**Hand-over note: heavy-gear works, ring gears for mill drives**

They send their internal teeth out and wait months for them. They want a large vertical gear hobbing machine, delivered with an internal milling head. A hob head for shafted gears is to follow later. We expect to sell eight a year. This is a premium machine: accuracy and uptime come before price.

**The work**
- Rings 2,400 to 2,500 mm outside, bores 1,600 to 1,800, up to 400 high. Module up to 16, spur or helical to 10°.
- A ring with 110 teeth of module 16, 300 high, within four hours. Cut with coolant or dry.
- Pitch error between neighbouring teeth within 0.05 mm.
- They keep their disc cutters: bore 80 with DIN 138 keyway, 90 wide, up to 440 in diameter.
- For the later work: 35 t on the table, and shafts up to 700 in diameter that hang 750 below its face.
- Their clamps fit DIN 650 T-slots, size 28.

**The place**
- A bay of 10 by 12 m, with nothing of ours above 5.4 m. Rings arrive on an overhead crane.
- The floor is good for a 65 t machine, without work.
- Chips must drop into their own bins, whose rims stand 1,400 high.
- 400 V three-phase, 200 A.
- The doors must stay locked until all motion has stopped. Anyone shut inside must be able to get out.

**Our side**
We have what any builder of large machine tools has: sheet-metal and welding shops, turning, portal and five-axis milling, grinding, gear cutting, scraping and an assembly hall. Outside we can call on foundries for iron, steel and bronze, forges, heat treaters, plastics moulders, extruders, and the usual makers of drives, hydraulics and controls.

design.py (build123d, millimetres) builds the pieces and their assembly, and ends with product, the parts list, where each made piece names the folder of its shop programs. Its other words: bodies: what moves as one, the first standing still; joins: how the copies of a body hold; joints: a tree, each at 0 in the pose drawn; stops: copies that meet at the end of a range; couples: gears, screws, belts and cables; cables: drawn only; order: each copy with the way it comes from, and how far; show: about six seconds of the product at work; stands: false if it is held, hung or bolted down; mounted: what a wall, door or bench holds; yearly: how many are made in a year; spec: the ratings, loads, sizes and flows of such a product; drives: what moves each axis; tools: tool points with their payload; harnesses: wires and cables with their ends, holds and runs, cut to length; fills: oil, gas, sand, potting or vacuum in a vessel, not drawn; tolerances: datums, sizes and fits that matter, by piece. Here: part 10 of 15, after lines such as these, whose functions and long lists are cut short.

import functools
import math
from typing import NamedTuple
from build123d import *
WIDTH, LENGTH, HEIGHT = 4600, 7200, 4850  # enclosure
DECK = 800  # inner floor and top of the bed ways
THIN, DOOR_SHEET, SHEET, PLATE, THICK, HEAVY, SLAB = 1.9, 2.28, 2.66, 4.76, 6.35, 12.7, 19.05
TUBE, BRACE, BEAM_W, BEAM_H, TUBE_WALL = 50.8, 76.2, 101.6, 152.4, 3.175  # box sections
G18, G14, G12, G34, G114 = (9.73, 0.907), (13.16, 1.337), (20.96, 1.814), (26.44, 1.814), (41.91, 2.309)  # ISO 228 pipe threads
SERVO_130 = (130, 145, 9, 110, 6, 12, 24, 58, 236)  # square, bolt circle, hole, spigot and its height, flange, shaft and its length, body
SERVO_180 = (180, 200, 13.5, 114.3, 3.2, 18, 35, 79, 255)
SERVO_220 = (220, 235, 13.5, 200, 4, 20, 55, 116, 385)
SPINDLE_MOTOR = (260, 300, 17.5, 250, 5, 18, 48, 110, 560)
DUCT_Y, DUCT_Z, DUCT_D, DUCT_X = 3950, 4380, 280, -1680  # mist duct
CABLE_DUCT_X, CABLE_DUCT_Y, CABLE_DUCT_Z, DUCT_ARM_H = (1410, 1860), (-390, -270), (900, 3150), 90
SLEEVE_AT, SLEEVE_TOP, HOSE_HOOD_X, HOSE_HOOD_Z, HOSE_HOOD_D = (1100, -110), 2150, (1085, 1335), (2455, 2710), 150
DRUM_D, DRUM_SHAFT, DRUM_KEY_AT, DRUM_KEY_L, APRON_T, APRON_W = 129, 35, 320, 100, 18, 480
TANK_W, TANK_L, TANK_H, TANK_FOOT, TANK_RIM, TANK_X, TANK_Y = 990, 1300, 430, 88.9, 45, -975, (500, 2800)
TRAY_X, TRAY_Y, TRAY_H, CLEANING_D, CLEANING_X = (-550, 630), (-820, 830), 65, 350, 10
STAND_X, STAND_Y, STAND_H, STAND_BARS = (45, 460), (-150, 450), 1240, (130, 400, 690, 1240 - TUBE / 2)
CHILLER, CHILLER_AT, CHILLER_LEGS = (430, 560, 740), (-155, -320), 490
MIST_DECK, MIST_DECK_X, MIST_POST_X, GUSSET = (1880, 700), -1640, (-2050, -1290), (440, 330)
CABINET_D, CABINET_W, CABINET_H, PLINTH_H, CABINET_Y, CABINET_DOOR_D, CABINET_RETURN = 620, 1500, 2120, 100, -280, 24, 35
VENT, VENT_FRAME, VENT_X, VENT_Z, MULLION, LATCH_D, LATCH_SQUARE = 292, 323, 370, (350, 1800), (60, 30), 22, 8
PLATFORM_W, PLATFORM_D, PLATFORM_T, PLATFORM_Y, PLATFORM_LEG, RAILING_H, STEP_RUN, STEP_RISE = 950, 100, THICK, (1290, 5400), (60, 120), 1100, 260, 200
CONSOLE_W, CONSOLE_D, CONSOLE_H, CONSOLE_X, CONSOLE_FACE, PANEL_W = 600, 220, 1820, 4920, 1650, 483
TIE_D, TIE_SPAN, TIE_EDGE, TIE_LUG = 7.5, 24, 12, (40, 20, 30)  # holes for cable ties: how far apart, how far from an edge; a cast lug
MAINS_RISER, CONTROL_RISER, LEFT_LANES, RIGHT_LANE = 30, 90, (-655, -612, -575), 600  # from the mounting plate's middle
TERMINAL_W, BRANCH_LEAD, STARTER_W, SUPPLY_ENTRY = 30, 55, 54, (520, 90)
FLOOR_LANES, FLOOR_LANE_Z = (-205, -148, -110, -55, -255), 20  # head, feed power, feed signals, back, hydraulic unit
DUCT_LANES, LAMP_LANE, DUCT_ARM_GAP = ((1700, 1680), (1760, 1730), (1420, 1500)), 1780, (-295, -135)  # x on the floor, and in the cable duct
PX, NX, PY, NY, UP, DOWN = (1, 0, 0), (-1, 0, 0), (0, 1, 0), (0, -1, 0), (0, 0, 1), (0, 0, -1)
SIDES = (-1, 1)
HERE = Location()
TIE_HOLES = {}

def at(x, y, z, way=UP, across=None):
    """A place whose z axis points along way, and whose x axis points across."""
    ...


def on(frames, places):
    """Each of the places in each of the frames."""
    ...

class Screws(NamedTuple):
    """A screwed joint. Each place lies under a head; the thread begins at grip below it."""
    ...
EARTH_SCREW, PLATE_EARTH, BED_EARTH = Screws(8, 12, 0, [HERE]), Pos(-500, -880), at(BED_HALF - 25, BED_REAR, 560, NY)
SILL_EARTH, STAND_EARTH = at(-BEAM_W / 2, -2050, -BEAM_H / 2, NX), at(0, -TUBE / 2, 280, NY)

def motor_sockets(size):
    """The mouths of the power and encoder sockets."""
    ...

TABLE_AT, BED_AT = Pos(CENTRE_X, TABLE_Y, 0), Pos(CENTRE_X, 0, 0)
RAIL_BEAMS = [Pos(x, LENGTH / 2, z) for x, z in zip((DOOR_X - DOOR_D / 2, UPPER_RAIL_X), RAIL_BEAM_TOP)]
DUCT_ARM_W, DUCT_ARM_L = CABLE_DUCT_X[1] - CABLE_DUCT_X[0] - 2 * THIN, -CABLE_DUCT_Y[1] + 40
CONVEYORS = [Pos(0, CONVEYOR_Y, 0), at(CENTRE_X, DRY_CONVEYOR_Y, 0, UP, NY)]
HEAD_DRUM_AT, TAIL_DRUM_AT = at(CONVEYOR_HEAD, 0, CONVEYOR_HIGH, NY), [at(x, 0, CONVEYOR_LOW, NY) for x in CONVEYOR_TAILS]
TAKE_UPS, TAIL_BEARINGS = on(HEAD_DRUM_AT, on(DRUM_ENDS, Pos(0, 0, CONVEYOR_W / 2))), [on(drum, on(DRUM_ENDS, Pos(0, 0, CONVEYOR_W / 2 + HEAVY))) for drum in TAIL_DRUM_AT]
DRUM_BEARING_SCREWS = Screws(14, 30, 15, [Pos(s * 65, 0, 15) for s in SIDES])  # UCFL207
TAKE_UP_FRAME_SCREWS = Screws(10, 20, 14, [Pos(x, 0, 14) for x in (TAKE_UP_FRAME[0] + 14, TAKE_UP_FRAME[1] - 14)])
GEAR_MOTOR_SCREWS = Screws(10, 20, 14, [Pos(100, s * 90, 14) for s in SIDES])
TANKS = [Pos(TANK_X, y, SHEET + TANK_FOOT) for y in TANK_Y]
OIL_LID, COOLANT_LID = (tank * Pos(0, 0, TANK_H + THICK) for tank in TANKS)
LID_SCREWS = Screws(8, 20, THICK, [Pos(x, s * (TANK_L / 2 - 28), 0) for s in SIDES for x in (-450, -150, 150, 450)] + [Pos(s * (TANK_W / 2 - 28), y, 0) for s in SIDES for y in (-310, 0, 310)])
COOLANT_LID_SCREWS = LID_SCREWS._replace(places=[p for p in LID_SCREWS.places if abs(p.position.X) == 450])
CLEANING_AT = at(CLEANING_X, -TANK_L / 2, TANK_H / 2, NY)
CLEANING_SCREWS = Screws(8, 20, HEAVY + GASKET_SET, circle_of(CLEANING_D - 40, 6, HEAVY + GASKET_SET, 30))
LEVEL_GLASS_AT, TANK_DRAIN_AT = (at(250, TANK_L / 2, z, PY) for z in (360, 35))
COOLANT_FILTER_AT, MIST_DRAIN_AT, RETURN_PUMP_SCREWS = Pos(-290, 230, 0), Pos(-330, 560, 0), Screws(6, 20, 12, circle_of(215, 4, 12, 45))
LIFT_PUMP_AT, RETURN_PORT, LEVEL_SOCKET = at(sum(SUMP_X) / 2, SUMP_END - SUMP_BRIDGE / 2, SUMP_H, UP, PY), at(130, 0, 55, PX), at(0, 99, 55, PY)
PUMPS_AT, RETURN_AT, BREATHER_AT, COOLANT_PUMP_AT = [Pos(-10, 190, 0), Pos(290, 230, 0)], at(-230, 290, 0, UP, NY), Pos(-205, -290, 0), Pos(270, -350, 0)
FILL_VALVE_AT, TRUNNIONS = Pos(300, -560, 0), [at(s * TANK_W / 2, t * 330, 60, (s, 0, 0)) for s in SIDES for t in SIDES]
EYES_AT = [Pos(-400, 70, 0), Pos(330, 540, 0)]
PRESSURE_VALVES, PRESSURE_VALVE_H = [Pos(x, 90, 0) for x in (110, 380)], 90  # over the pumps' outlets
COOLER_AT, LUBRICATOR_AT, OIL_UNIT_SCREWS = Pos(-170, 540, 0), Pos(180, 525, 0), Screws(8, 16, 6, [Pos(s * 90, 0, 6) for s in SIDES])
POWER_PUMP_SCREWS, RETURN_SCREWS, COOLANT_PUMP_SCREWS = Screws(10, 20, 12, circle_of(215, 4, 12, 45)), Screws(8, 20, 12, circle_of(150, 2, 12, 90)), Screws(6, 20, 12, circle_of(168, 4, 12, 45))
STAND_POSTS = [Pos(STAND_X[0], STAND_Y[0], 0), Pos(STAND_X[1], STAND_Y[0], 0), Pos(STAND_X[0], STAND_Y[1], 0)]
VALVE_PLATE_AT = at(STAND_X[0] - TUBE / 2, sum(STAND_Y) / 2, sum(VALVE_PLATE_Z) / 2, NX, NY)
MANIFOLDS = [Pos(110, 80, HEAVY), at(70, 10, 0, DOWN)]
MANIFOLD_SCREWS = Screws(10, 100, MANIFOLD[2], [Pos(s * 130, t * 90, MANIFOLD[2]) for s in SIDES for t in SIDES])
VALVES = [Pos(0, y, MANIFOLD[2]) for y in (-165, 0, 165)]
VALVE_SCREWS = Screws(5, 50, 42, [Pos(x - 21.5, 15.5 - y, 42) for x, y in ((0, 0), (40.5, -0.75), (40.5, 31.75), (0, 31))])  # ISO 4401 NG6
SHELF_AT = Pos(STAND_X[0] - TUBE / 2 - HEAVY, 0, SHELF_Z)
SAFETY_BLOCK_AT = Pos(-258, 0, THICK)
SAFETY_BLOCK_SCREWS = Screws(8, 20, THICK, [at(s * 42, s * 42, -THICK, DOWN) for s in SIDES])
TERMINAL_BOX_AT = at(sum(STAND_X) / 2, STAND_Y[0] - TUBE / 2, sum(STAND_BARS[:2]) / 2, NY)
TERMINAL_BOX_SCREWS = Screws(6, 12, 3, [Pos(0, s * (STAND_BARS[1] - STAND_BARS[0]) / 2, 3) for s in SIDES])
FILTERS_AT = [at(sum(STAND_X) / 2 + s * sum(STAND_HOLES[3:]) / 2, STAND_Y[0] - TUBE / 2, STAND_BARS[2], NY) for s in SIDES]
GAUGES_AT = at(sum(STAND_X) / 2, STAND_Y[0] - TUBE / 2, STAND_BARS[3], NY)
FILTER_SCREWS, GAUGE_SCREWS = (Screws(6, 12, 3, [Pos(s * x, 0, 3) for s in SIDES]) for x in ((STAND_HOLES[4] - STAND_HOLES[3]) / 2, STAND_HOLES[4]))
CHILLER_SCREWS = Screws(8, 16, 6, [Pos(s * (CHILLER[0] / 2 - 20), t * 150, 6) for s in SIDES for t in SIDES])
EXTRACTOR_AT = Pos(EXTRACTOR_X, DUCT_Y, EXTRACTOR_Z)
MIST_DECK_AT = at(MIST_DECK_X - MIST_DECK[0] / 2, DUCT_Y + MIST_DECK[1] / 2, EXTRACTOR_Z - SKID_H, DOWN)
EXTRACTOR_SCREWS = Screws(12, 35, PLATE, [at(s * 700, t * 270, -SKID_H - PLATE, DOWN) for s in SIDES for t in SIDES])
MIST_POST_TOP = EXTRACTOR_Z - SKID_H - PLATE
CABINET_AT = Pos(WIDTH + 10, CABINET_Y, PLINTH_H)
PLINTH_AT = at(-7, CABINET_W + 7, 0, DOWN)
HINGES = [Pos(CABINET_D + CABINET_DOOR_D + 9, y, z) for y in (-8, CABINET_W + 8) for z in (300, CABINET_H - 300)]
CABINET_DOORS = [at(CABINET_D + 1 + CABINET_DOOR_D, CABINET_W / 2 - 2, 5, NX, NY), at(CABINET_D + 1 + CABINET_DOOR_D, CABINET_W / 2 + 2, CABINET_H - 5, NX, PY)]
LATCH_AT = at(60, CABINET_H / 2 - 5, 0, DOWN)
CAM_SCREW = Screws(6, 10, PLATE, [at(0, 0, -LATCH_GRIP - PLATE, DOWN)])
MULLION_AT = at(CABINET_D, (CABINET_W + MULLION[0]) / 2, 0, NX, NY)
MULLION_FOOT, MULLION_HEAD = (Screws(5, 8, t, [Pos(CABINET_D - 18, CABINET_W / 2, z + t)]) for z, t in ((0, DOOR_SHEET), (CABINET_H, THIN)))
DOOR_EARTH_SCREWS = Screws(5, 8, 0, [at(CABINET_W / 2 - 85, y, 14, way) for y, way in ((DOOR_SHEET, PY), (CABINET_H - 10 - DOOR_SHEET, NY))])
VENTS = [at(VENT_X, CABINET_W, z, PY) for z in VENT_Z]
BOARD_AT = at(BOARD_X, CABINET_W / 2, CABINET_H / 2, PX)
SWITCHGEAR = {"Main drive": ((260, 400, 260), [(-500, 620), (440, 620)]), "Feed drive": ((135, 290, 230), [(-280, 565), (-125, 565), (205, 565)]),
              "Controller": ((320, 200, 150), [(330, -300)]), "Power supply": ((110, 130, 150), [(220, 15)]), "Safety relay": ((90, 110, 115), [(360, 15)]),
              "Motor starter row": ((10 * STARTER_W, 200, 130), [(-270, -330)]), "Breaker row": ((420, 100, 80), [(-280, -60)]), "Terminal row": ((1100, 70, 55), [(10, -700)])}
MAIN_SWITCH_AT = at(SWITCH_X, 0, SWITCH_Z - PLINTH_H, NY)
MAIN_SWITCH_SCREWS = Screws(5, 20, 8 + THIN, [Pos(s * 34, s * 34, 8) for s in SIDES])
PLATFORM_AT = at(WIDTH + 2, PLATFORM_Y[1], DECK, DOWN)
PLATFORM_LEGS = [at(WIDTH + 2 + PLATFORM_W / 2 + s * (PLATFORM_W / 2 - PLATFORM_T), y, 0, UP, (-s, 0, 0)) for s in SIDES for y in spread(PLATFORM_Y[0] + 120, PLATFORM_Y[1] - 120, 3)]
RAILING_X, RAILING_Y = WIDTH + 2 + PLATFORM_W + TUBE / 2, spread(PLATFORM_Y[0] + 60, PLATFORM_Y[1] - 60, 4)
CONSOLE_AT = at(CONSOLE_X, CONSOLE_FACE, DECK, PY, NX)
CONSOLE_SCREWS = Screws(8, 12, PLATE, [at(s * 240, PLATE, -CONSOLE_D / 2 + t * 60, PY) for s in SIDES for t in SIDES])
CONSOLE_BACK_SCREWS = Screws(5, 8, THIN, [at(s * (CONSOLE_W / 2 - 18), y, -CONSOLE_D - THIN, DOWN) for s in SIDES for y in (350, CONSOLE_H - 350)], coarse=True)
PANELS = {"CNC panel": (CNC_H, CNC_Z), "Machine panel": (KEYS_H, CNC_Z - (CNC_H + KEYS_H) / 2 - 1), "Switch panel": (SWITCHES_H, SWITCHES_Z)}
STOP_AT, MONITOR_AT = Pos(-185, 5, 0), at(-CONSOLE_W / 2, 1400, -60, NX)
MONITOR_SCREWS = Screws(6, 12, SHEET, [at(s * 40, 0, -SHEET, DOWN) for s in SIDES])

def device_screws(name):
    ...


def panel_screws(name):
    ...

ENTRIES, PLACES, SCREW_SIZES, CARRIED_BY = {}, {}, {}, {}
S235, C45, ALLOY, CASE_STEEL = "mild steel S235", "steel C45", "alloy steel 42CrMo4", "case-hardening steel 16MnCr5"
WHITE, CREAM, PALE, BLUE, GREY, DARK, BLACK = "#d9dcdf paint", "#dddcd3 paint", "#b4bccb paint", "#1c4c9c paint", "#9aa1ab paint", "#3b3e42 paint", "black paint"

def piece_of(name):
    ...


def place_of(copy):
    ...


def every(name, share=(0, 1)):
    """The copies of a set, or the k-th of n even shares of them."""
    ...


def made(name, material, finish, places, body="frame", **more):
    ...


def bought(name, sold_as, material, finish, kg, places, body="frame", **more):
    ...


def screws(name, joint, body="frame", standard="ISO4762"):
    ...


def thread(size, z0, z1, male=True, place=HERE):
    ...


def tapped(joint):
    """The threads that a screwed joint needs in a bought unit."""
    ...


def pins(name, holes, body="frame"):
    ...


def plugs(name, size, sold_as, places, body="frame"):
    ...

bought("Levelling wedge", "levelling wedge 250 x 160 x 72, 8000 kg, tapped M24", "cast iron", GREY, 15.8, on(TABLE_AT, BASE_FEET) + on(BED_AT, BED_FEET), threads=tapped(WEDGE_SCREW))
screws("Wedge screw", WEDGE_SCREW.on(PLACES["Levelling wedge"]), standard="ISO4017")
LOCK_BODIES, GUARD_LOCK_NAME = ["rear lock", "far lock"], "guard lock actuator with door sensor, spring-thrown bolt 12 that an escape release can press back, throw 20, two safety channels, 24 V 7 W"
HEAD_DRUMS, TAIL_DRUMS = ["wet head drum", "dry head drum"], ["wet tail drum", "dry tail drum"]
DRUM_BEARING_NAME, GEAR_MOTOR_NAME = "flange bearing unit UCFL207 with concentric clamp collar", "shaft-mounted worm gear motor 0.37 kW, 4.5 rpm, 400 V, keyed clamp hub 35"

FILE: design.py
made("Head drum", C45, "steel", on(CONVEYORS, HEAD_DRUM_AT), HEAD_DRUMS)
bought("Drum key", "parallel key DIN 6885 A 10 x 8 x 100", "steel", "steel", 0.06, on(PLACES["Head drum"], Pos(0, 0, DRUM_KEY_AT)), HEAD_DRUMS)
made("Tail drum", C45, "steel", [conveyor * drum for conveyor, drum in zip(CONVEYORS, TAIL_DRUM_AT)], TAIL_DRUMS)
DRUM_BEARINGS = [p for conveyor, tails in zip(CONVEYORS, TAIL_BEARINGS) for p in on(conveyor, tails)]
made("Bearing pad", S235, PALE, DRUM_BEARINGS)
TAKE_UP_NAME = "take-up bearing unit UCT207 with concentric clamp collar, in a side-mount frame with tension screw, travel 60"
bought("Take-up housing", TAKE_UP_NAME, "cast iron", GREY, 4.5, on(CONVEYORS, TAKE_UPS))
bought("Take-up insert", TAKE_UP_NAME, "bearing steel", "steel", 0.45, PLACES["Take-up housing"], HEAD_DRUMS)
screws("Take-up housing screw", TAKE_UP_FRAME_SCREWS.on(PLACES["Take-up housing"]), standard="ISO4017")
bought("Drum bearing housing", DRUM_BEARING_NAME, "cast iron", GREY, 0.9, DRUM_BEARINGS)
bought("Drum bearing insert", DRUM_BEARING_NAME, "bearing steel", "steel", 0.45, DRUM_BEARINGS, TAIL_DRUMS)
screws("Drum bearing screw", DRUM_BEARING_SCREWS.on(PLACES["Drum bearing housing"]))
bought("Conveyor motor case", GEAR_MOTOR_NAME, "aluminium", "#c4c7cf paint", 19, on(CONVEYORS, TAKE_UPS[0]))
bought("Conveyor motor shaft", GEAR_MOTOR_NAME, "steel", "blackened steel", 3, PLACES["Conveyor motor case"], HEAD_DRUMS)
screws("Conveyor motor screw", GEAR_MOTOR_SCREWS.on(PLACES["Conveyor motor case"]), standard="ISO4017")

# Hydraulic unit and coolant tank
made("Drip tray", S235, BLACK, [Pos(TANK_X + TRAY_X[0], y + TRAY_Y[0], 0) for y in TANK_Y])
made("Tank shell", S235, WHITE, TANKS)
made("Tank side", S235, WHITE, on(TANKS, [HERE, Rot(0, 0, 180)]))
made("Tank foot", S235, WHITE, on(TANKS, [at(s * (TANK_W / 2 - 80), y, -TANK_FOOT / 2, (s, 0, 0)) for s in SIDES for y in (-590, 590)]))
made("Tank trunnion", S235, WHITE, on(TANKS[0], TRUNNIONS))
made("Tank baffle", S235, WHITE, TANKS)
bought("Level glass", ENTRIES["Sight glass"]["bought"], "aluminium and glass", "aluminium", 0.015, on(TANKS, LEVEL_GLASS_AT), threads=[thread(G12, 0, -10)])
plugs("Tank drain plug", G12, "G1/2", on(TANKS, TANK_DRAIN_AT * Pos(0, 0, 3)))
bought("Cleaning gasket", "cleaning cover gasket 350, 2 thick, nbr", "rubber", "black rubber", 0.1, on(TANKS, CLEANING_AT))
made("Cleaning cover", S235, WHITE, on(TANKS, CLEANING_AT))
screws("Cleaning cover screw", CLEANING_SCREWS.on(PLACES["Cleaning cover"]), standard="ISO4017")
made("Oil tank lid", S235, WHITE, OIL_LID)
made("Coolant tank lid", S235, WHITE, COOLANT_LID)
screws("Lid screw", LID_SCREWS.on(OIL_LID), standard="ISO4017")
screws("Coolant lid screw", COOLANT_LID_SCREWS.on(COOLANT_LID), standard="ISO4017")
bought("Hydraulic pump", "tank-top gear pump unit with IEC 100L B5 motor, 3 kW, 400 V", "aluminium and steel", GREY, 32, on(OIL_LID, PUMPS_AT))
screws("Hydraulic pump screw", POWER_PUMP_SCREWS.on(PLACES["Hydraulic pump"]), standard="ISO4017")
bought("Return filter", "tank-top return filter 110 L/min, G1, 10 micron, two-hole flange", "aluminium", BLUE, 2.2, OIL_LID * RETURN_AT)
screws("Return filter screw", RETURN_SCREWS.on(PLACES["Return filter"]))
bought("Relief valve", "tank-top pressure relief valve, set to 40 bar, 60 L/min, G3/4", "steel", "zinc steel", 1.7, OIL_LID * PRESSURE_VALVES[0], threads=[thread(G34, 0, -14)])
bought("Charging valve", "tank-top accumulator charging valve with check and relief, unloads the pump from 100 down to 90 bar, G3/4", "steel", "zinc steel", 1.7, OIL_LID * PRESSURE_VALVES[1], threads=[thread(G34, 0, -14)])
bought("Oil cooler", "brazed plate oil cooler for 5 kW of heat, with thermostatic water valve, G3/4", "stainless steel", "stainless", 7, OIL_LID * COOLER_AT)
bought("Way lubricator", "central lubrication unit 3 L with metering pump and level switch, 24 V 36 W", "aluminium and plastics", "light grey plastic", 4, OIL_LID * LUBRICATOR_AT)
screws("Oil unit screw", OIL_UNIT_SCREWS.on(PLACES["Oil cooler"] + PLACES["Way lubricator"]))
bought("Breather", "tank breather filter G3/4", "PA6", "black plastic", 0.25, OIL_LID * BREATHER_AT, threads=[thread(G34, 0, -14)])
bought("Fill valve", "filling coupling with ball valve and standpipe, G3/4", "steel", "zinc steel", 1.3, OIL_LID * FILL_VALVE_AT, threads=[thread(G34, 0, -14)])
bought("Eye bolt", "eye bolt DIN580 M16, 700 kg", "steel", "zinc steel", 0.28, on(OIL_LID, EYES_AT), threads=[thread(16, 0, -27)])
made("Stand post", S235, WHITE, on(OIL_LID, STAND_POSTS))
made("Stand bar", S235, WHITE, on(OIL_LID, [at(STAND_X[0] + TUBE / 2, STAND_Y[0], z, PX) for z in STAND_BARS]))
made("Lifting lug", S235, WHITE, on(OIL_LID, [Pos(x, STAND_Y[0], STAND_H) for x in (STAND_X[0] + 85, STAND_X[1] - 85)]))
made("Valve plate", S235, WHITE, OIL_LID * VALVE_PLATE_AT)
made("Valve manifold", "aluminium 6061-T6", "aluminium", on(PLACES["Valve plate"], MANIFOLDS))
screws("Manifold screw", MANIFOLD_SCREWS.on(PLACES["Valve manifold"]))
bought("Directional valve", "directional valve NG6, 4/3 centred, 24 V dc, 60 L/min", "cast iron", BLACK, 2, on(PLACES["Valve manifold"], VALVES))
screws("Valve screw", VALVE_SCREWS.on(PLACES["Directional valve"]))
made("Accumulator shelf", S235, WHITE, OIL_LID * SHELF_AT)
bought("Safety block", "accumulator safety block with relief valve 110 bar and gauge", "steel", "grey steel", 14, OIL_LID * SHELF_AT * SAFETY_BLOCK_AT, threads=[thread(G34, 0, 20, False), thread(G34, 190, 170, False), *tapped(SAFETY_BLOCK_SCREWS)])
screws("Safety block screw", SAFETY_BLOCK_SCREWS.on(PLACES["Safety block"]))
bought("Accumulator", "diaphragm accumulator 3.5 L, 250 bar, G3/4", "steel", "#1f55b0 paint", 11, on(PLACES["Safety block"], [Pos(0, 0, 190), at(0, 0, 0, DOWN)]), threads=[thread(G34, 0, -16)])
bought("Pressure filter", "pressure line filter 60 L/min, 160 bar, 5 micron, with clogging switch", "steel", DARK, 5, on(OIL_LID, FILTERS_AT))
bought("Gauge block", "monitoring block with three gauges 63 and three pressure switches, 24 V", "steel and brass", "zinc steel", 9, OIL_LID * GAUGES_AT)
screws("Stand screw", FILTER_SCREWS._replace(places=on(FILTERS_AT, FILTER_SCREWS.places) + on(GAUGES_AT, GAUGE_SCREWS.places)).on(OIL_LID))
bought("Terminal box", "terminal box 230 x 230 x 115, IP66", "steel", WHITE, 3, OIL_LID * TERMINAL_BOX_AT)
screws("Terminal box screw", TERMINAL_BOX_SCREWS.on(PLACES["Terminal box"]))
bought("Coolant pump", "coolant immersion pump 200 L/min, 2 bar, 350 deep, 1.1 kW, 400 V", "cast iron and aluminium", DARK, 17, COOLANT_LID * COOLANT_PUMP_AT)
screws("Coolant pump screw", COOLANT_PUMP_SCREWS.on(PLACES["Coolant pump"]))
bought("Return pump", "immersion lift pump for coolant with air and chips to 10 mm, with float switch, 250 L/min, 0.75 kW, 400 V", "cast iron and aluminium", DARK, 21, CONVEYORS[0] * LIFT_PUMP_AT)
screws("Return pump screw", RETURN_PUMP_SCREWS.on(PLACES["Return pump"]))
bought("Coolant filter", "tank-top bag filter, 300 L/min, 100 micron, with bypass and clogging indicator", "steel", GREY, 9, COOLANT_LID * COOLANT_FILTER_AT)
screws("Coolant filter screw", RETURN_PUMP_SCREWS.on(PLACES["Coolant filter"]))
bought("Chiller", "tank-top oil chiller 6 kW, 400 V 2.5 kW", "steel", GREY, 95, COOLANT_LID * Pos(*CHILLER_AT, 0))
screws("Chiller screw", CHILLER_SCREWS.on(PLACES["Chiller"]))

# Mist extractor
made("Extractor foot", S235, WHITE, [Pos(x, DUCT_Y, 0) for x in MIST_POST_X])
made("Extractor post", S235, WHITE, [Pos(x, DUCT_Y, SLAB) for x in MIST_POST_X])
made("Extractor gusset", S235, WHITE, [at(x + s * BEAM_H / 2, DUCT_Y + t * 55, MIST_POST_TOP, UP, (s, 0, 0)) for s, x in zip(SIDES, MIST_POST_X) for t in SIDES])
made("Extractor deck", S235, WHITE, MIST_DECK_AT)
bought("Mist extractor", "oil mist extractor 2000 m3/h, 400 V 1.5 kW", "steel", "#c9d1dc paint", 260, EXTRACTOR_AT, threads=tapped(EXTRACTOR_SCREWS))
screws("Extractor screw", EXTRACTOR_SCREWS.on(EXTRACTOR_AT))
bought("Mist duct", "spiral duct 280 with 90 degree bend, push-fit", "galvanised steel", "zinc steel", 14, Pos(0, DUCT_Y, 0))

# Cabinet
CABINET_BODIES, HINGE_NAME, MAIN_SWITCH_NAME = ["left cabinet door", "right cabinet door"], "weld-on lift-off cabinet hinge 80", "lockable main switch 160 A, 3-pole, 400 V"
DEVICES = {name: on(CABINET_AT * BOARD_AT, [Pos(*spot) for spot in spots]) for name, (_, spots) in SWITCHGEAR.items()}
made("Cabinet plinth", S235, CREAM, CABINET_AT * PLINTH_AT)
made("Cabinet shell", S235, CREAM, CABINET_AT)
made("Cabinet top", S235, CREAM, CABINET_AT * Pos(0, 0, CABINET_H))
made("Mounting plate", S235, CREAM, CABINET_AT * BOARD_AT)
made("Cabinet door", S235, CREAM, on(CABINET_AT, CABINET_DOORS), CABINET_BODIES)
bought("Hinge pin half", HINGE_NAME, S235, CREAM, 0.35, on(CABINET_AT, HINGES))
bought("Hinge socket half", HINGE_NAME, S235, CREAM, 0.24, on(CABINET_AT, HINGES), CABINET_BODIES)
made("Cabinet mullion", S235, CREAM, CABINET_AT * MULLION_AT)
made("Cabinet rail", S235, CREAM, on(CABINET_AT, [Pos(CABINET_D, y, z) for z in (0, CABINET_H - CABINET_RETURN) for y in (CABINET_RETURN, (CABINET_W + MULLION[0]) / 2)]))
bought("Cabinet seal", "self-adhesive closed-cell foam strip 20 x 6, laid as a frame", "foam", "black rubber", 0.17, CABINET_AT * Pos(CABINET_D, 0, 0))
screws("Mullion screw", MULLION_FOOT._replace(places=MULLION_FOOT.places + MULLION_HEAD.places).on(CABINET_AT))
screws("Door earth screw", DOOR_EARTH_SCREWS._replace(places=[CABINET_AT * leaf * place for leaf, place in zip(CABINET_DOORS, DOOR_EARTH_SCREWS.places)]), ["left cabinet door", "right cabinet door"])
screws("Earth screw", EARTH_SCREW.on([CABINET_AT * BOARD_AT * PLATE_EARTH, BED_AT * BED_EARTH, RAIL_BEAMS[0] * SILL_EARTH, OIL_LID * STAND_POSTS[1] * STAND_EARTH]))
LATCH_BODIES, LATCH_NAME = ["left latch", "right latch"], "press-in quarter-turn cabinet latch 22 with key-locked wing knob and detent"
bought("Cabinet latch", LATCH_NAME, "zinc", "black plastic", 0.09, on(PLACES["Cabinet door"], LATCH_AT), CABINET_BODIES)
bought("Latch knob", LATCH_NAME, "zinc", "black plastic", 0.12, PLACES["Cabinet latch"], LATCH_BODIES, threads=tapped(CAM_SCREW._replace(grip=0.3)))
made("Latch cam", S235, "zinc steel", PLACES["Cabinet latch"], LATCH_BODIES)
screws("Cam screw", CAM_SCREW.on(PLACES["Cabinet latch"]), LATCH_BODIES, "ISO4017")
bought("Cabinet fan", "reversible snap-in filter fan 550 m3/h, 24 V 45 W, cut-out 292", "ABS", "light grey plastic", 3.2, on(CABINET_AT, VENTS))  # in below, out above
bought("Main drive", "servo drive 22 kW, 400 V, 45 A, 260 x 400 x 260", "aluminium and plastics", DARK, 19, DEVICES["Main drive"])
bought("Feed drive", "servo drive 5 kW, 400 V, 17 A, safe torque off, 135 x 290 x 230", "aluminium and plastics", DARK, 6, DEVICES["Feed drive"])
bought("Controller", "CNC unit with PLC and electronic gearbox, 24 V 60 W", "aluminium and plastics", DARK, 4, DEVICES["Controller"])
bought("Power supply", "power supply 400 V to 24 V, 40 A", "aluminium", "aluminium", 2.5, DEVICES["Power supply"])
bought("Safety relay", "safety relay 24 V, stop button and two guard locks", "PA6", "yellow plastic", 0.6, DEVICES["Safety relay"])
bought("Motor starter row", "ten motor starters 400 V on a DIN rail", "PA6", "grey plastic", 9, DEVICES["Motor starter row"])
bought("Breaker row", "eight circuit breakers 400 V, 3-pole, on a DIN rail", "PA6", "white plastic", 3.5, DEVICES["Breaker row"])
bought("Terminal row", "terminal blocks and earth bar on a DIN rail", "PA6", "grey plastic", 3, DEVICES["Terminal row"])
screws("Device screw", Screws(5, 8, 3, [p for name in DEVICES for p in on(DEVICES[name], device_screws(name).places)]))

bought("Main switch handle", MAIN_SWITCH_NAME, "PA6", "#c8401e plastic", 0.15, CABINET_AT * MAIN_SWITCH_AT)
bought("Main switch body", "switch disconnector block 160 A, 3-pole, 400 V", "PA6", "grey plastic", 1.4, CABINET_AT * MAIN_SWITCH_AT, threads=tapped(MAIN_SWITCH_SCREWS))
screws("Main switch screw", MAIN_SWITCH_SCREWS.on(CABINET_AT * MAIN_SWITCH_AT))

# Platform and console
PANEL_AT = {name: CONSOLE_AT * Pos(0, z, 0) for name, (_, z) in PANELS.items()}
made("Platform", S235, DARK, PLATFORM_AT)
made("Platform leg", S235, DARK, PLATFORM_LEGS)
made("Railing post", S235, GREY, [Pos(RAILING_X, y, DECK - PLATFORM_D) for y in RAILING_Y])
made("Railing bar", S235, GREY, [at(RAILING_X, RAILING_Y[0] - TUBE / 2, DECK + RAILING_H + TUBE / 4, PY), at(RAILING_X - 0.75 * TUBE, RAILING_Y[0] - TUBE / 2, DECK + RAILING_H / 2, PY, UP)])
made("Stair", S235, DARK, Pos(WIDTH + 30, PLATFORM_Y[1] + PLATFORM_T, 0))
made("Console shell", S235, WHITE, CONSOLE_AT)
made("Console end", S235, WHITE, on(CONSOLE_AT, [HERE, Pos(0, CONSOLE_H, 0)]))
made("Console blank", S235, WHITE, CONSOLE_AT)
screws("Console screw", CONSOLE_SCREWS.on(CONSOLE_AT))
made("Console back", S235, WHITE, CONSOLE_AT)
screws("Console back screw", CONSOLE_BACK_SCREWS.on(CONSOLE_AT))
bought("CNC panel", "CNC operator panel 15 inch, keys beside, 483 x 355, 24 V", "aluminium and plastics", "#3c3d3f plastic", 6, PANEL_AT["CNC panel"])

bought("CNC screen", ENTRIES["CNC panel"]["bought"], "glass", "#66708c plastic", 0.33, PANEL_AT["CNC panel"])
bought("Machine panel", "machine control panel with overrides, 483 x 155, 24 V", "aluminium and plastics", "#3c3d3f plastic", 2, PANEL_AT["Machine panel"])
bought("Switch panel", "push button panel 483 x 155, 24 V", "aluminium and plastics", "#2c2d2f plastic", 2, PANEL_AT["Switch panel"])
screws("Panel screw", Screws(4, 8, 3, [p for name in PANELS for p in on(PANEL_AT[name], panel_screws(name).places)]))
bought("Emergency stop", "emergency stop button M22, mushroom head 40, twist release, 2 NC", "PA6", "red plastic", 0.08, PANEL_AT["Machine panel"] * STOP_AT, threads=[thread((22, 1.5), 7, -10)])
bought("Stop button collar", "self-adhesive emergency stop disc 60", "PC", "yellow plastic", 0.003, PLACES["Emergency stop"])
bought("Stop button nut", "panel nut M22 x 1.5, 27 across", "PA6", "grey plastic", 0.002, PLACES["Emergency stop"], threads=[thread((22, 1.5), 4, -2, False)])
bought("Monitor", "monitor 24 inch on a side arm, 24 V 25 W", "ABS", "black plastic", 6, CONSOLE_AT * MONITOR_AT, threads=tapped(MONITOR_SCREWS))
screws("Monitor screw", MONITOR_SCREWS.on(PLACES["Monitor"]))


PIECES, BODIES = {name: entry for name, entry in ENTRIES.items() if piece_of(name) == name}, {"frame": []}
for set_name, carriers in CARRIED_BY.items():
    for number, copy_name in enumerate(every(set_name)):
        BODIES.setdefault(carriers[number * len(carriers) // len(PLACES[set_name])], []).append(copy_name)


# ---------------------------------------------------------------- Wiring
# Supplies: 400 V three-phase, 160 A, from the works through the plinth to the main switch and the breaker row; 24 V, 40 A, from the
#   power supply to fused terminals (36 A with every load on). The drives' motor cables are screened.
# Controller: 4 A for itself, and a fused load supply of 16 A on 4 mm2 for its valve card and outputs.
# B motor 22 kW, 45 A: main drive 1, 4 x 16 mm2 and encoder cable, by floor duct, cable duct, boom and head conduit.
#   Its blower runs with the head oil pump, from the head's terminal box.
# Z and A motors, 11 and 7 A, with their brakes: feed drives 1 and 2, by floor duct, cable duct and a loop to the column; A on through the drag chain.
# X motor, 11 A: feed drive 3; C motor 15 kW, 32 A: main drive 2; both under the deck.
# The angle encoders of table and swivel, and the X and Z scales, 5 V: second encoder inputs of their drives.
# Ten pumps, fans and conveyors: a motor starter each, 4 x 1.5 mm2 from the terminal row (AUXILIARIES).
# Twelve valve coils, three pressure and two clogging switches, way lubricator and its level switch: controller, by the hydraulic unit's terminal box.
# Lamps and coolant valve: controller outputs, by the junction box. Blowing valve: a controller output, under the deck.
# Runout probe, the sump's float switch and the console's switches: controller inputs.
# Two stop buttons and two guard locks, two channels each: safety relay, which takes the torque off all drives and drops the starters.
WIRE_D = {0.75: 2.7, 1.5: 3.2, 4: 4.2, 6: 4.8, 10: 5.7, 16: 6.8, 25: 8.1, 50: 10.8, 95: 14.3}  # by mm2
PHASE_COLOURS, EARTH = ("brown", "black", "grey"), "green-yellow"
CORE_COLOURS = ("white", "brown", "green", "yellow", "grey", "pink", "blue", "red")  # DIN 47100
PLUG_L = {"M12": 40, "M23": 64, "M40": 90, "RJ45": 22, "D-sub": 34, "pluggable": 10, "USB-C": 22, "ferrule": 5, "screw": 2, "ring": 11}
# Terminal, from the row's middle, and amps; the head's cable leaves from its starter
AUXILIARIES = {"head oil": (None, 1.1), "pump 1": (-400, 6.4), "pump 2": (-365, 6.4), "wet belt": (-330, 1.1), "scavenge": (-150, 1.1),
               "coolant": (-120, 2.6), "return": (-90, 1.9), "chiller": (-60, 5.2), "extractor": (-30, 3.3), "dry belt": (500, 1.1)}
COILS = [f"valve {k + 1}{side}" for k in range(6) for side in "ab"]
OIL_SWITCHES = ["system pressure", "pad pressure", "balance pressure", "filter 1", "filter 2"]
WAY_OIL = [("way oil", 1.5), ("way oil level", 0.02)]
LAMP_AMPS, BLOWER_AMPS = 2.1, 0.3
CONSOLE_SWITCHES = ["control on", "hydraulics on", "door release", "set-up mode"]
HARNESSES = []


class Harness:
    """Ends, holds and runs, and the wires and cables in them. A run is listed in the direction of its holds."""

    def __init__(self, name, after="@cabinet"):
        self.entry = {"name": name, "after": after, "ends": {}, "holds": {}, "runs": [], "wires": [], "cables": []}
        self.stations, self.faces, self.pins, self.spans, self.lines = {}, {}, {}, [], []
        HARNESSES.append(self)

    def end(self, name, copy, by, place, **words):
        """The place lies in the socket's mouth, z out of it and x along its pins."""
        mouth, length = Plane(place), PLUG_L.get(by.split()[0], 0)
        way = Vector(words.get("exit", mouth.z_dir)).normalized()
        self.entry["ends"][name] = {**({"on": copy} if copy else {}), "by": by, "at": figures(mouth.origin), "out": figures(mouth.z_dir), "row": figures(mouth.x_dir), **words}
        self.stations[name] = mouth.origin + (mouth.z_dir + way) * (length / 2), way
        return name

    def hold(self, point, along, **words):
        name = f"h{len(self.entry['holds']) + 1}"
        self.entry["holds"][name], self.stations[name] = words, (Vector(point), Vector(along).normalized())
        return name

    def tie(self, copy, point, along, face, span=TIE_SPAN, **words):
        """A tie through two holes in a face; with no span, through one hole and round an edge."""
        holes = [Pos(0, s * span / 2, 0) for s in SIDES] if span else [at(0, 0, -TIE_EDGE, PY)]
        TIE_HOLES.setdefault(copy.rpartition("-")[0], []).extend(on(place_of(copy).inverse() * at(*point, face, along), holes))
        name = self.hold(point, along, tie=copy, **words)
        self.faces[name] = Vector(face)
        return name

    def run(self, *via, **words):
        """Ends and holds in turn. Between two may stand points that it is led through, and a free length."""
        stops = [k for k, item in enumerate(via) if isinstance(item, str)]
        self.spans += [(via[a], via[a + 1:b], via[b], words) for a, b in zip(stops, stops[1:])]
        return via[-1]

    def pin(self, end):
        self.pins[end] = self.pins.get(end, 0) + 1
        return str(self.pins[end])

    def wires(self, a, b, mm2, cores):
        for net, colour, amps in cores:
            self.entry["wires"].append([net, f"{a}.{self.pin(a)}", f"{b}.{self.pin(b)}", f"{mm2} mm2 {colour} flex 600 V", amps])
            self.lines.append((a, b, WIRE_D[mm2]))

    def cable(self, a, b, kind, cores, pins=None):
        """Pins: those of a standard socket at b."""
        rows = [[net, self.pin(a), str(pins[k]) if pins else self.pin(b), colour, amps] for k, (net, colour, amps) in enumerate(cores)]
        self.entry["cables"].append({"kind": kind[0], "d": kind[1], "from": a, "to": b, **({"cores": rows} if rows else {})})

    def parted(self, end, copy, by, place):
        """Parts the cable to an end at a coupling of two angled plugs. Gives the one that comes from below, and the one that goes on upward."""
        cable = next(cable for cable in self.entry["cables"] if cable["to"] == end)
        near, far = f"{end} coupling", f"{end} lead"
        for name, other, out, way in ((near, far, NY, DOWN), (far, near, PY, UP)):
            self.end(name, copy, by, place * at(0, 0, 0, out), exit=way, keyed="labelled", mates=f"{self.entry['name']}.{other}")
        self.entry["cables"].append({**cable, "from": far, "cores": [[net, pin, pin, *rest] for net, _, pin, *rest in cable["cores"]]})
        cable["to"] = near
        return near, far

    def beyond(self, a, b):
        """All that is reached from b without passing a."""
        return {b}.union(*[self.beyond(b, q) for first, _, last, _ in self.spans for p, q in ((first, last), (last, first)) if p == b and q != a])

    def bundle(self, a, b):
        """The diameters of all that passes from a to b."""
        far, lines = self.beyond(a, b), self.lines + [(cable["from"], cable["to"], cable["d"]) for cable in self.entry["cables"]]
        return sorted(d for first, last, d in lines if (first in far) != (last in far))

    def across(self, a, _, b, words):
        if "conduit" in words.get("cover", ""):
            return 1.3 * float(words["cover"].split()[-1]) + 1
        sizes = self.bundle(a, b)
        return max(sum(sizes[-2:]), 1.2 * math.hypot(*sizes) * (len(sizes) > 2))

    def way(self, a, between, b):
        (start, out), (finish, last) = self.stations[a], self.stations[b]
        return Edge.make_spline([start, *[Vector(p) for p in between if isinstance(p, tuple)], finish], [out, -last if b in self.entry["ends"] else last])

    def finished(self):
        """Lays each bundle on its ties, and cuts each free run to the length of its way."""
        for name, hold in self.entry["holds"].items():
            point, along = self.stations[name]
            point += self.faces.get(name, Vector()) * (max(self.across(*span) for span in self.spans if name in span[:3:2]) / 2 + 0.5)
            self.stations[name] = point, along
            hold.update(at=figures(point), along=figures(along))
        for a, between, b, words in self.spans:
            points, given = [figures(p) for p in between if isinstance(p, tuple)], [v for v in between if not isinstance(v, tuple)]
            length = given[0] if given else 0 if "dressed" in words or "in" in words else math.ceil(self.way(a, between, b).length + 0.5)
            self.entry["runs"].append({"via": [a, length, *points, b], **({"cover": "ties"} if length and len(self.bundle(a, b)) > 3 else {}), **words})
        return self.entry


def figures(point):
    return [round(v, 2) + 0.0 for v in point]


def spot(frame, x, y, z):
    return tuple((frame * Pos(x, y, z)).position)


def phases(name, amps):
    return [(f"{name} L{k + 1}".strip(), colour, amps) for k, colour in enumerate(PHASE_COLOURS)]


def signals(nets, amps=0.02, colour=None):
    return [(net, colour or CORE_COLOURS[k % len(CORE_COLOURS)], amps) for k, net in enumerate(nets)]


def direct(amps):
    return [("+24V", "red", amps), ("0V", "blue", amps)]


def channels(name):
    return [f"{name} {k}" for k in (11, 12, 21, 22)]


def encoder(name):
    """The drive holds the 5 V at the encoder by the sense lines."""
    return [(f"{name} +5V", "red 0.5 mm2", 0.2), (f"{name} 0V", "blue 0.5 mm2", 0.2), *signals([f"{name} {net}" for net in ("sense+", "sense-", "data+", "data-", "clock+", "clock-")])]


def sensor(net):
    return [("+24V", "brown", 0.05), ("0V", "blue", 0.05), (net, "black", 0.02)]


def load(net, amps):
    return [(net, "black", amps), ("0V", "blue", amps)]


PE = [("PE", EARTH, 0)]
# Kind and diameter
SPINDLE_CABLE, TABLE_CABLE = ("4x16 screened orange chain cable", 21), ("4x10 screened orange cable", 17.5)
X_CABLE, Z_CABLE, A_CABLE = ("4x2.5 screened orange cable", 10.5), ("6x2.5 screened orange chain cable", 12), ("6x1.5 screened orange chain cable", 10.5)
ENCODER_CABLE, HEAD_ENCODER_CABLE = (("8x0.25 screened twisted-pair " + colour + " chain cable", 7) for colour in ("green", "black"))
MOTOR_CABLE, CONTROL_CABLE, VALVE_TRUNK = ("4x1.5 black chain cable", 8), ("8x1 screened grey cable", 10), ("25x0.75 screened grey cable", 15)
LAMP_CABLE = ("2x1.5 black cable", 6.5)
SENSOR_CABLE, LOCK_CABLE, BUS_CABLE = ("4x0.5 screened black cable", 5.5), ("6x0.5 screened black cable", 7), ("Cat6 green patch cable", 6)
# Pins of the standard sockets, in the order of the cores
POWER_PINS, ENCODER_PINS, SENSOR_PINS, LOAD_PINS = (1, 2, 6, 3, 4, 5), (8, 5, 2, 1, 3, 4, 7, 6), (1, 3, 4), (4, 3)


# Cabinet: u runs along the mounting plate, v up it and w off it
def board(u, v, w=0):
    return spot(CABINET_AT * BOARD_AT, u, v, w)


def board_tie(harness, u, v, along, span=TIE_SPAN):
    return harness.tie("Mounting plate-1", board(u, v), along, PX, span)


def terminals(harness, name, copy, side, u=0, w=TERMINAL_W, by="ferrule", pitch=5):
    """An end on a device's top (1) or underside (-1), at u from its middle."""
    height = SWITCHGEAR[copy.rpartition("-")[0]][0][1]
    return harness.end(name, copy, by, place_of(copy) * at(u, side * height / 2, w, (0, side, 0)), **({"pitch": pitch} if by == "ferrule" else {"keyed": "labelled"}))


def on_board(harness, name):
    return tuple(((CABINET_AT * BOARD_AT).inverse() * Pos(harness.stations[name][0])).position)


def lane(harness, hold, v, *ends):
    """A loom that leaves a riser at the height v, with a tie before each end's branch."""
    lead = [board(on_board(harness, hold)[0], v, 15)]
    for end in ends:
        u, _, w = on_board(harness, end)
        way = math.copysign(1, u - on_board(harness, hold)[0])
        hold, lead = harness.run(hold, *lead, board_tie(harness, u - way * BRANCH_LEAD, v, (0, way, 0)), dressed=True), []
        harness.run(hold, board(u, v, w), end, dressed=True)


def jog(harness, a, v, b):
    """Across at the height v, tied down if it is long."""
    (u0, _, w0), (u1, _, w1) = on_board(harness, a), on_board(harness, b)
    way = math.copysign(1, u1 - u0)
    ties = [board_tie(harness, u, v, (0, way, 0)) for u in (u0 + way * BRANCH_LEAD, u1 - way * BRANCH_LEAD) if abs(u1 - u0) > 300]
    harness.run(a, board(u0, v, w0), *ties, board(u1, v, w1), b, dressed=True)


def outgoing(harness, name, u, hold, by="ferrule"):
    """An end under the terminal row, led to its harness's first tie."""
    harness.run(terminals(harness, f"{name} terminals", "Terminal row-1", -1, u, by=by), hold)
    return f"{name} terminals"


def auxiliary(harness, name, hold, end):
    harness.cable(outgoing(harness, name, AUXILIARIES[name][0], hold), end, MOTOR_CABLE, phases(name, AUXILIARIES[name][1]) + PE)


def motor_box(harness, name, copy, frame, d, length, way):
    """The gland on a side of a finned motor's terminal box."""
    return harness.end(name, copy, "screw", place_of(copy) * frame * at(0.275 * d * way[0], d * (0.55 + 0.225 * way[1]), 0.45 * length + 0.275 * d * way[2], way), pitch=3)


def earth_lug(harness, name, k, way, **words):
    stud = Plane(PLACES[name][k])
    return harness.end(f"{name.lower()} {k + 1}", every(name)[k], f"ring M{SCREW_SIZES[name][1]}", at(*stud.origin, way, tuple(stud.z_dir)), **words)


# Axis: its drive, motor size, amps, the drive's supply in mm2, cable
AXIS_DRIVES = {"B": ("Main drive-1", SPINDLE_MOTOR, 45, 25, SPINDLE_CABLE), "Z": ("Feed drive-1", SERVO_180, 11, 4, Z_CABLE), "A": ("Feed drive-2", SERVO_130, 7, 4, A_CABLE),
               "X": ("Feed drive-3", SERVO_180, 11, 4, X_CABLE), "C": ("Main drive-2", SERVO_220, 32, 16, TABLE_CABLE)}


def motor_cable(harness, axis, **words):
    """Gives its ends, on the drive and on the motor."""
    copy, size, amps, _, kind = AXIS_DRIVES[axis]
    case, brake = f"{axis} motor case-1", [(f"{axis} brake+", "red", 1), (f"{axis} brake-", "white", 1)] * (axis in "ZA")
    ends = terminals(harness, f"{axis} drive", copy, -1, 0, 215, pitch=10), harness.end(f"{axis} motor", case, "M40 6" if amps > 28 else "M23 6", place_of(case) * motor_sockets(size)[0], **words)
    harness.cable(*ends, kind, phases(f"{axis} motor", amps) + PE + brake, POWER_PINS)
    return ends


def encoder_cable(harness, axis, u, **words):
    copy, size, *_ = AXIS_DRIVES[axis]
    case = f"{axis} motor case-1"
    ends = terminals(harness, f"{axis} encoder input", copy, -1, u, 130, "D-sub 15"), harness.end(f"{axis} encoder", case, "M23 8", place_of(case) * motor_sockets(size)[1], **words)
    harness.cable(*ends, HEAD_ENCODER_CABLE if axis == "B" else ENCODER_CABLE, encoder(f"{axis} encoder"), ENCODER_PINS)
    return ends


def return_tie(harness, k, z, along):
    """On the edge of the cabinet's left or right return."""
    return harness.tie("Cabinet shell-1", spot(CABINET_AT, CABINET_D - THIN / 2, (CABINET_RETURN, CABINET_W - CABINET_RETURN)[k], z), along, (PY, NY)[k], 0)


def wire_supply():
    h, switch, (x, y, _) = Harness("Supply"), CABINET_AT * MAIN_SWITCH_AT, spot(CABINET_AT, *SUPPLY_ENTRY, 0)
    works, earth_in = (h.end(name, None, "open", Pos(x, y + off, 0), pitch=17) for name, off in (("works", -8), ("works earth", 17)))
    line, loaded = (h.end(name, "Main switch body-1", "ferrule", switch * at(0, s * 70, -60, (0, s, 0)), pitch=32) for name, s in (("line side", 1), ("load side", -1)))
    feed = h.end("feed block", "Breaker row-1", "ferrule", place_of("Breaker row-1") * at(-SWITCHGEAR["Breaker row"][0][0] / 2, 0, 60, NX), pitch=28)
    earth = h.end("earth block", "Terminal row-1", "ferrule", place_of("Terminal row-1") * Pos(-520, 0, SWITCHGEAR["Terminal row"][0][2]))
    low, high = (return_tie(h, 0, z, UP) for z in (700, 1500))
    up, (_, earth_y, earth_z) = tuple(h.stations[low][0] + Vector(0, 18, 0))[:2], h.stations[earth][0]
    h.run(works, (x, y - 8, 400), (*up, 650), low, high, (*up, 1960), spot(switch, 0, 240, -60), line, dressed=True)
    h.run(earth_in, (x, y + 17, 200), (x - 300, earth_y, earth_z), earth, dressed=True)
    (switch_x, switch_y, _), (feed_x, _, feed_z) = h.stations[loaded][0], h.stations[feed][0]
    h.run(loaded, (switch_x, switch_y, feed_z), (feed_x, switch_y, feed_z), feed, dressed=True)
    h.wires(works, line, 95, phases("works", 144))
    h.wires(earth_in, earth, 50, PE)
    h.wires(loaded, feed, 95, phases("", 144))


def wire_cabinet_mains():
    h = Harness("Cabinet mains", after="Main switch handle-1")
    riser = [board_tie(h, MAINS_RISER, v, UP) for v in (-520, -150, 170, 520, 860)]
    earths = terminals(h, "earth terminals", "Terminal row-1", 1, MAINS_RISER - 10, pitch=10)
    h.run(earths, *riser, dressed=True)
    inputs = {axis: terminals(h, f"{axis} mains", copy, 1, 0, 60, pitch=10) for axis, (copy, *_) in AXIS_DRIVES.items()}
    lane(h, riser[4], 945, inputs["A"], inputs["Z"], inputs["B"])
    lane(h, riser[4], 945, inputs["X"], inputs["C"])
    main, feeds = (terminals(h, name, "Breaker row-1", 1, u, pitch=10) for name, u in (("main breakers", -90), ("feed breakers", 110)))
    lane(h, riser[2], 90, feeds, main)
    for axis, (_, _, amps, mm2, _) in AXIS_DRIVES.items():
        h.wires(main if mm2 > 4 else feeds, inputs[axis], mm2, phases(f"{axis} drive", amps))
        h.wires(earths, inputs[axis], mm2, PE)
    supply = terminals(h, "supply mains", "Power supply-1", 1, pitch=8)
    lane(h, riser[2], 250, supply)
    h.wires(feeds, supply, 1.5, phases("supply", 1.2))
    h.wires(earths, supply, 1.5, PE)
    group_breaker, busbar = terminals(h, "group breaker", "Breaker row-1", -1, 60, pitch=10), terminals(h, "starter busbar", "Motor starter row-1", 1, 50, pitch=10)
    h.run(group_breaker, busbar, dressed=True)
    h.wires(group_breaker, busbar, 10, phases("starters", sum(amps for _, amps in AUXILIARIES.values())))
    for k, (name, (u, amps)) in list(enumerate(AUXILIARIES.items()))[1:]:
        starter, terminal = terminals(h, f"{name} starter", "Motor starter row-1", -1, (k - 4.5) * STARTER_W), terminals(h, name, "Terminal row-1", 1, u)
        jog(h, starter, -590 + 12 * k, terminal)
        h.wires(starter, terminal, 1.5, phases(name, amps))


def wire_cabinet_bonds():
    h = Harness("Cabinet bonds", after="@cabinet door 2")
    start, lug = terminals(h, "plate bond", "Terminal row-1", -1, -510), earth_lug(h, "Earth screw", 0, UP)
    h.run(start, lug, dressed=True)
    h.wires(start, lug, 50, PE)
    for k, s in enumerate(SIDES):
        start = h.end(f"door bond {k + 1}", "Terminal row-1", "ferrule", place_of("Terminal row-1") * Pos(s * 540, -20, SWITCHGEAR["Terminal row"][0][2]))
        hold, lug = return_tie(h, k, 140, DOWN), earth_lug(h, "Door earth screw", k, (0, s, 0))
        (_, y, z), (x, edge, _) = h.stations[start][0], h.stations[hold][0]
        h.run(start, (x - 20, y, z), (x, edge - 3 * s, z), hold, dressed=True)
        h.run(hold, 190, lug)
        h.wires(start, lug, 6, PE)


def wire_cabinet_control():
    h = Harness("Cabinet control", after="Main switch handle-1")
    riser = [board_tie(h, CONTROL_RISER, v, UP) for v in (-520, -180, 200, 520, 820)]
    h.run(*riser, dressed=True)
    row = lambda name, u: terminals(h, name, "Terminal row-1", 1, u, pitch=4)
    oil, field, fused, console, deck = row("hydraulics", -235), row("field", 190), row("fused 24 V", 250), row("console", 330), row("deck", 420)
    valve_card, inputs, outputs = (terminals(h, name, "Controller-1", -1, u, pitch=4) for name, u in (("valve card", -115), ("inputs", -30), ("outputs", 60)))
    coils, relay = terminals(h, "starter coils", "Motor starter row-1", 1, 190, pitch=4), terminals(h, "relay", "Safety relay-1", -1, pitch=2.6)
    supply = terminals(h, "24 V", "Power supply-1", -1, pitch=8)
    jog(h, oil, -610, valve_card)
    lane(h, riser[0], -580, field, fused, console, deck)
    lane(h, riser[0], -470, inputs, outputs)
    lane(h, riser[1], -130, supply, relay)
    h.run(riser[1], board(CONTROL_RISER, -150, 10), board(MAINS_RISER, -150, 40), board(on_board(h, coils)[0], -150, TERMINAL_W), coils, dressed=True)
    enables = {axis: terminals(h, f"{axis} enable", copy, 1, 40) for axis, (copy, *_) in AXIS_DRIVES.items()}
    lane(h, riser[4], 890, enables["A"], enables["Z"], enables["B"])
    lane(h, riser[4], 890, enables["X"], enables["C"])
    h.wires(supply, fused, 16, direct(40))
    for end in enables.values():
        h.wires(fused, end, 0.75, direct(1.5))
        h.wires(relay, end, 0.75, signals(["torque off 1", "torque off 2"], colour="blue"))
    for k, (hold, v) in enumerate(((deck, -580), (enables["C"], 890))):
        fan = h.end(f"fan {k + 1}", f"Cabinet fan-{k + 1}", "ferrule", CABINET_AT * VENTS[k] * at(-135, 0, -80, NX), pitch=5)
        u, fan_v, _ = on_board(h, fan)
        h.run(next(a for a, _, b, _ in h.spans if b == hold), board_tie(h, u - 150, v, PY), board(u - 110, v, 4), board(u - 60, v, 70), board(u, v, 70), board(u, fan_v, 70), fan, dressed=True)
        h.wires(fused, fan, 0.75, direct(1.9))
    blue = lambda nets, amps=0.02: signals(nets, amps, "blue")
    h.wires(oil, valve_card, 4, direct(16)[:1])
    for a, b, cores in ((fused, inputs, direct(4)), (fused, relay, direct(0.5)), (fused, coils, direct(1)[1:]), (relay, inputs, blue(["drives free"])), (relay, outputs, blue(["safe 24V"], 5)),
                        (outputs, coils, blue([f"{name} on" for name in AUXILIARIES], 0.1)), (valve_card, oil, blue(COILS, 1.25) + blue(OIL_SWITCHES) + [(net, "blue", amps) for net, amps in WAY_OIL]),
                        (outputs, field, blue(["lamps"], 2 * LAMP_AMPS) + blue(["coolant valve"], 0.8)), (field, relay, blue(channels("room stop"))), (field, inputs, blue(["sump level"])),
                        (console, relay, blue(channels("console stop"))), (console, inputs, blue(CONSOLE_SWITCHES)),
                        (deck, relay, blue(channels("rear lock") + channels("far lock"))), (outputs, deck, blue(LOCK_BODIES, 0.4) + blue(["blowing air"], 0.3)), (deck, inputs, blue(["probe"]))):
        h.wires(a, b, 0.75, cores)


def wire_drive_bus():
    """From the controller to the console's coupler, and along the drives' fronts."""
    h = Harness("Drive bus", after="Main switch handle-1")

    def port(name, copy, u):
        _, height, depth = SWITCHGEAR[copy.rpartition("-")[0]][0]
        return h.end(name, copy, "RJ45", place_of(copy) * Pos(u, 35 - height / 2, depth), keyed="labelled")

    links = [(port("panel bus", "Controller-1", 60), port("coupler", "Terminal row-1", 290))]
    source = port("drive bus", "Controller-1", 130)
    for axis in "CXAZB":
        links.append((source, port(f"{axis} in", AXIS_DRIVES[axis][0], 25)))
        source = axis != "B" and port(f"{axis} out", AXIS_DRIVES[axis][0], -25)
    for a, b in links:
        (x0, y0, z0), (x1, y1, z1) = h.stations[a][0], h.stations[b][0]
        h.run(a, (max(x0, x1) + 55, (y0 + y1) / 2, (z0 + z1) / 2), b)
        h.cable(a, b, BUS_CABLE, [])


def to_end_wall(h, k, bow):
    """Down the mounting plate's left margin and along the floor duct. Gives the first tie, the last in the cabinet, and the one at the cable duct's foot."""
    u, y, (foot, x) = LEFT_LANES[k], FLOOR_LANES[k], DUCT_LANES[k]
    ties = [board_tie(h, u, v, DOWN, 20) for v in (20, -300, -620)]
    out_x, out_y, _ = board(u, 0, bow)
    h.run(*ties)
    return ties[0], ties[-1], h.run(ties[-1], board(u, -680, 15), (out_x, out_y, 260), (out_x, y, FLOOR_LANE_Z), (foot, y, FLOOR_LANE_Z), (foot + 15, y - 20, 400), (x, -DUCT_ARM_L - 14, 800), duct_foot(h, x), **FLOOR_DUCT)


def duct_foot(h, x):
    return h.tie("Duct arm-1", (x, -DUCT_ARM_L, CABLE_DUCT_Z[0] + 45), UP, NY, 20)


def up_cable_duct(h, foot, hood):
    """Up the cable duct, through the wall and down to the hose hood."""
    x, z, (hood_x, _, _) = h.stations[foot][0].X, CABLE_DUCT_Z[1] - DUCT_ARM_H + THIN, h.stations[hood][0]
    top, inside = h.tie("Duct arm-2", (x, DUCT_ARM_GAP[1] + 10, z), PY, UP, 20), CABLE_DUCT_Y[0] + 30
    h.run(foot, (x, -DUCT_ARM_L - 14, 1050), (x, inside, 1350), (x, inside, z - 150), (x, -220, z + 12), top, **{"in": "Cable duct-1"})
    return h.run(top, (x, 0, z + 35), (0.75 * x + 0.25 * hood_x, 170, z + 10), (hood_x + 30, 140, z - 230), hood)


FLOOR_DUCT, HOOD_TIE_Z = {"in": "Floor duct-1"}, HOSE_HOOD_Z[0] + 60
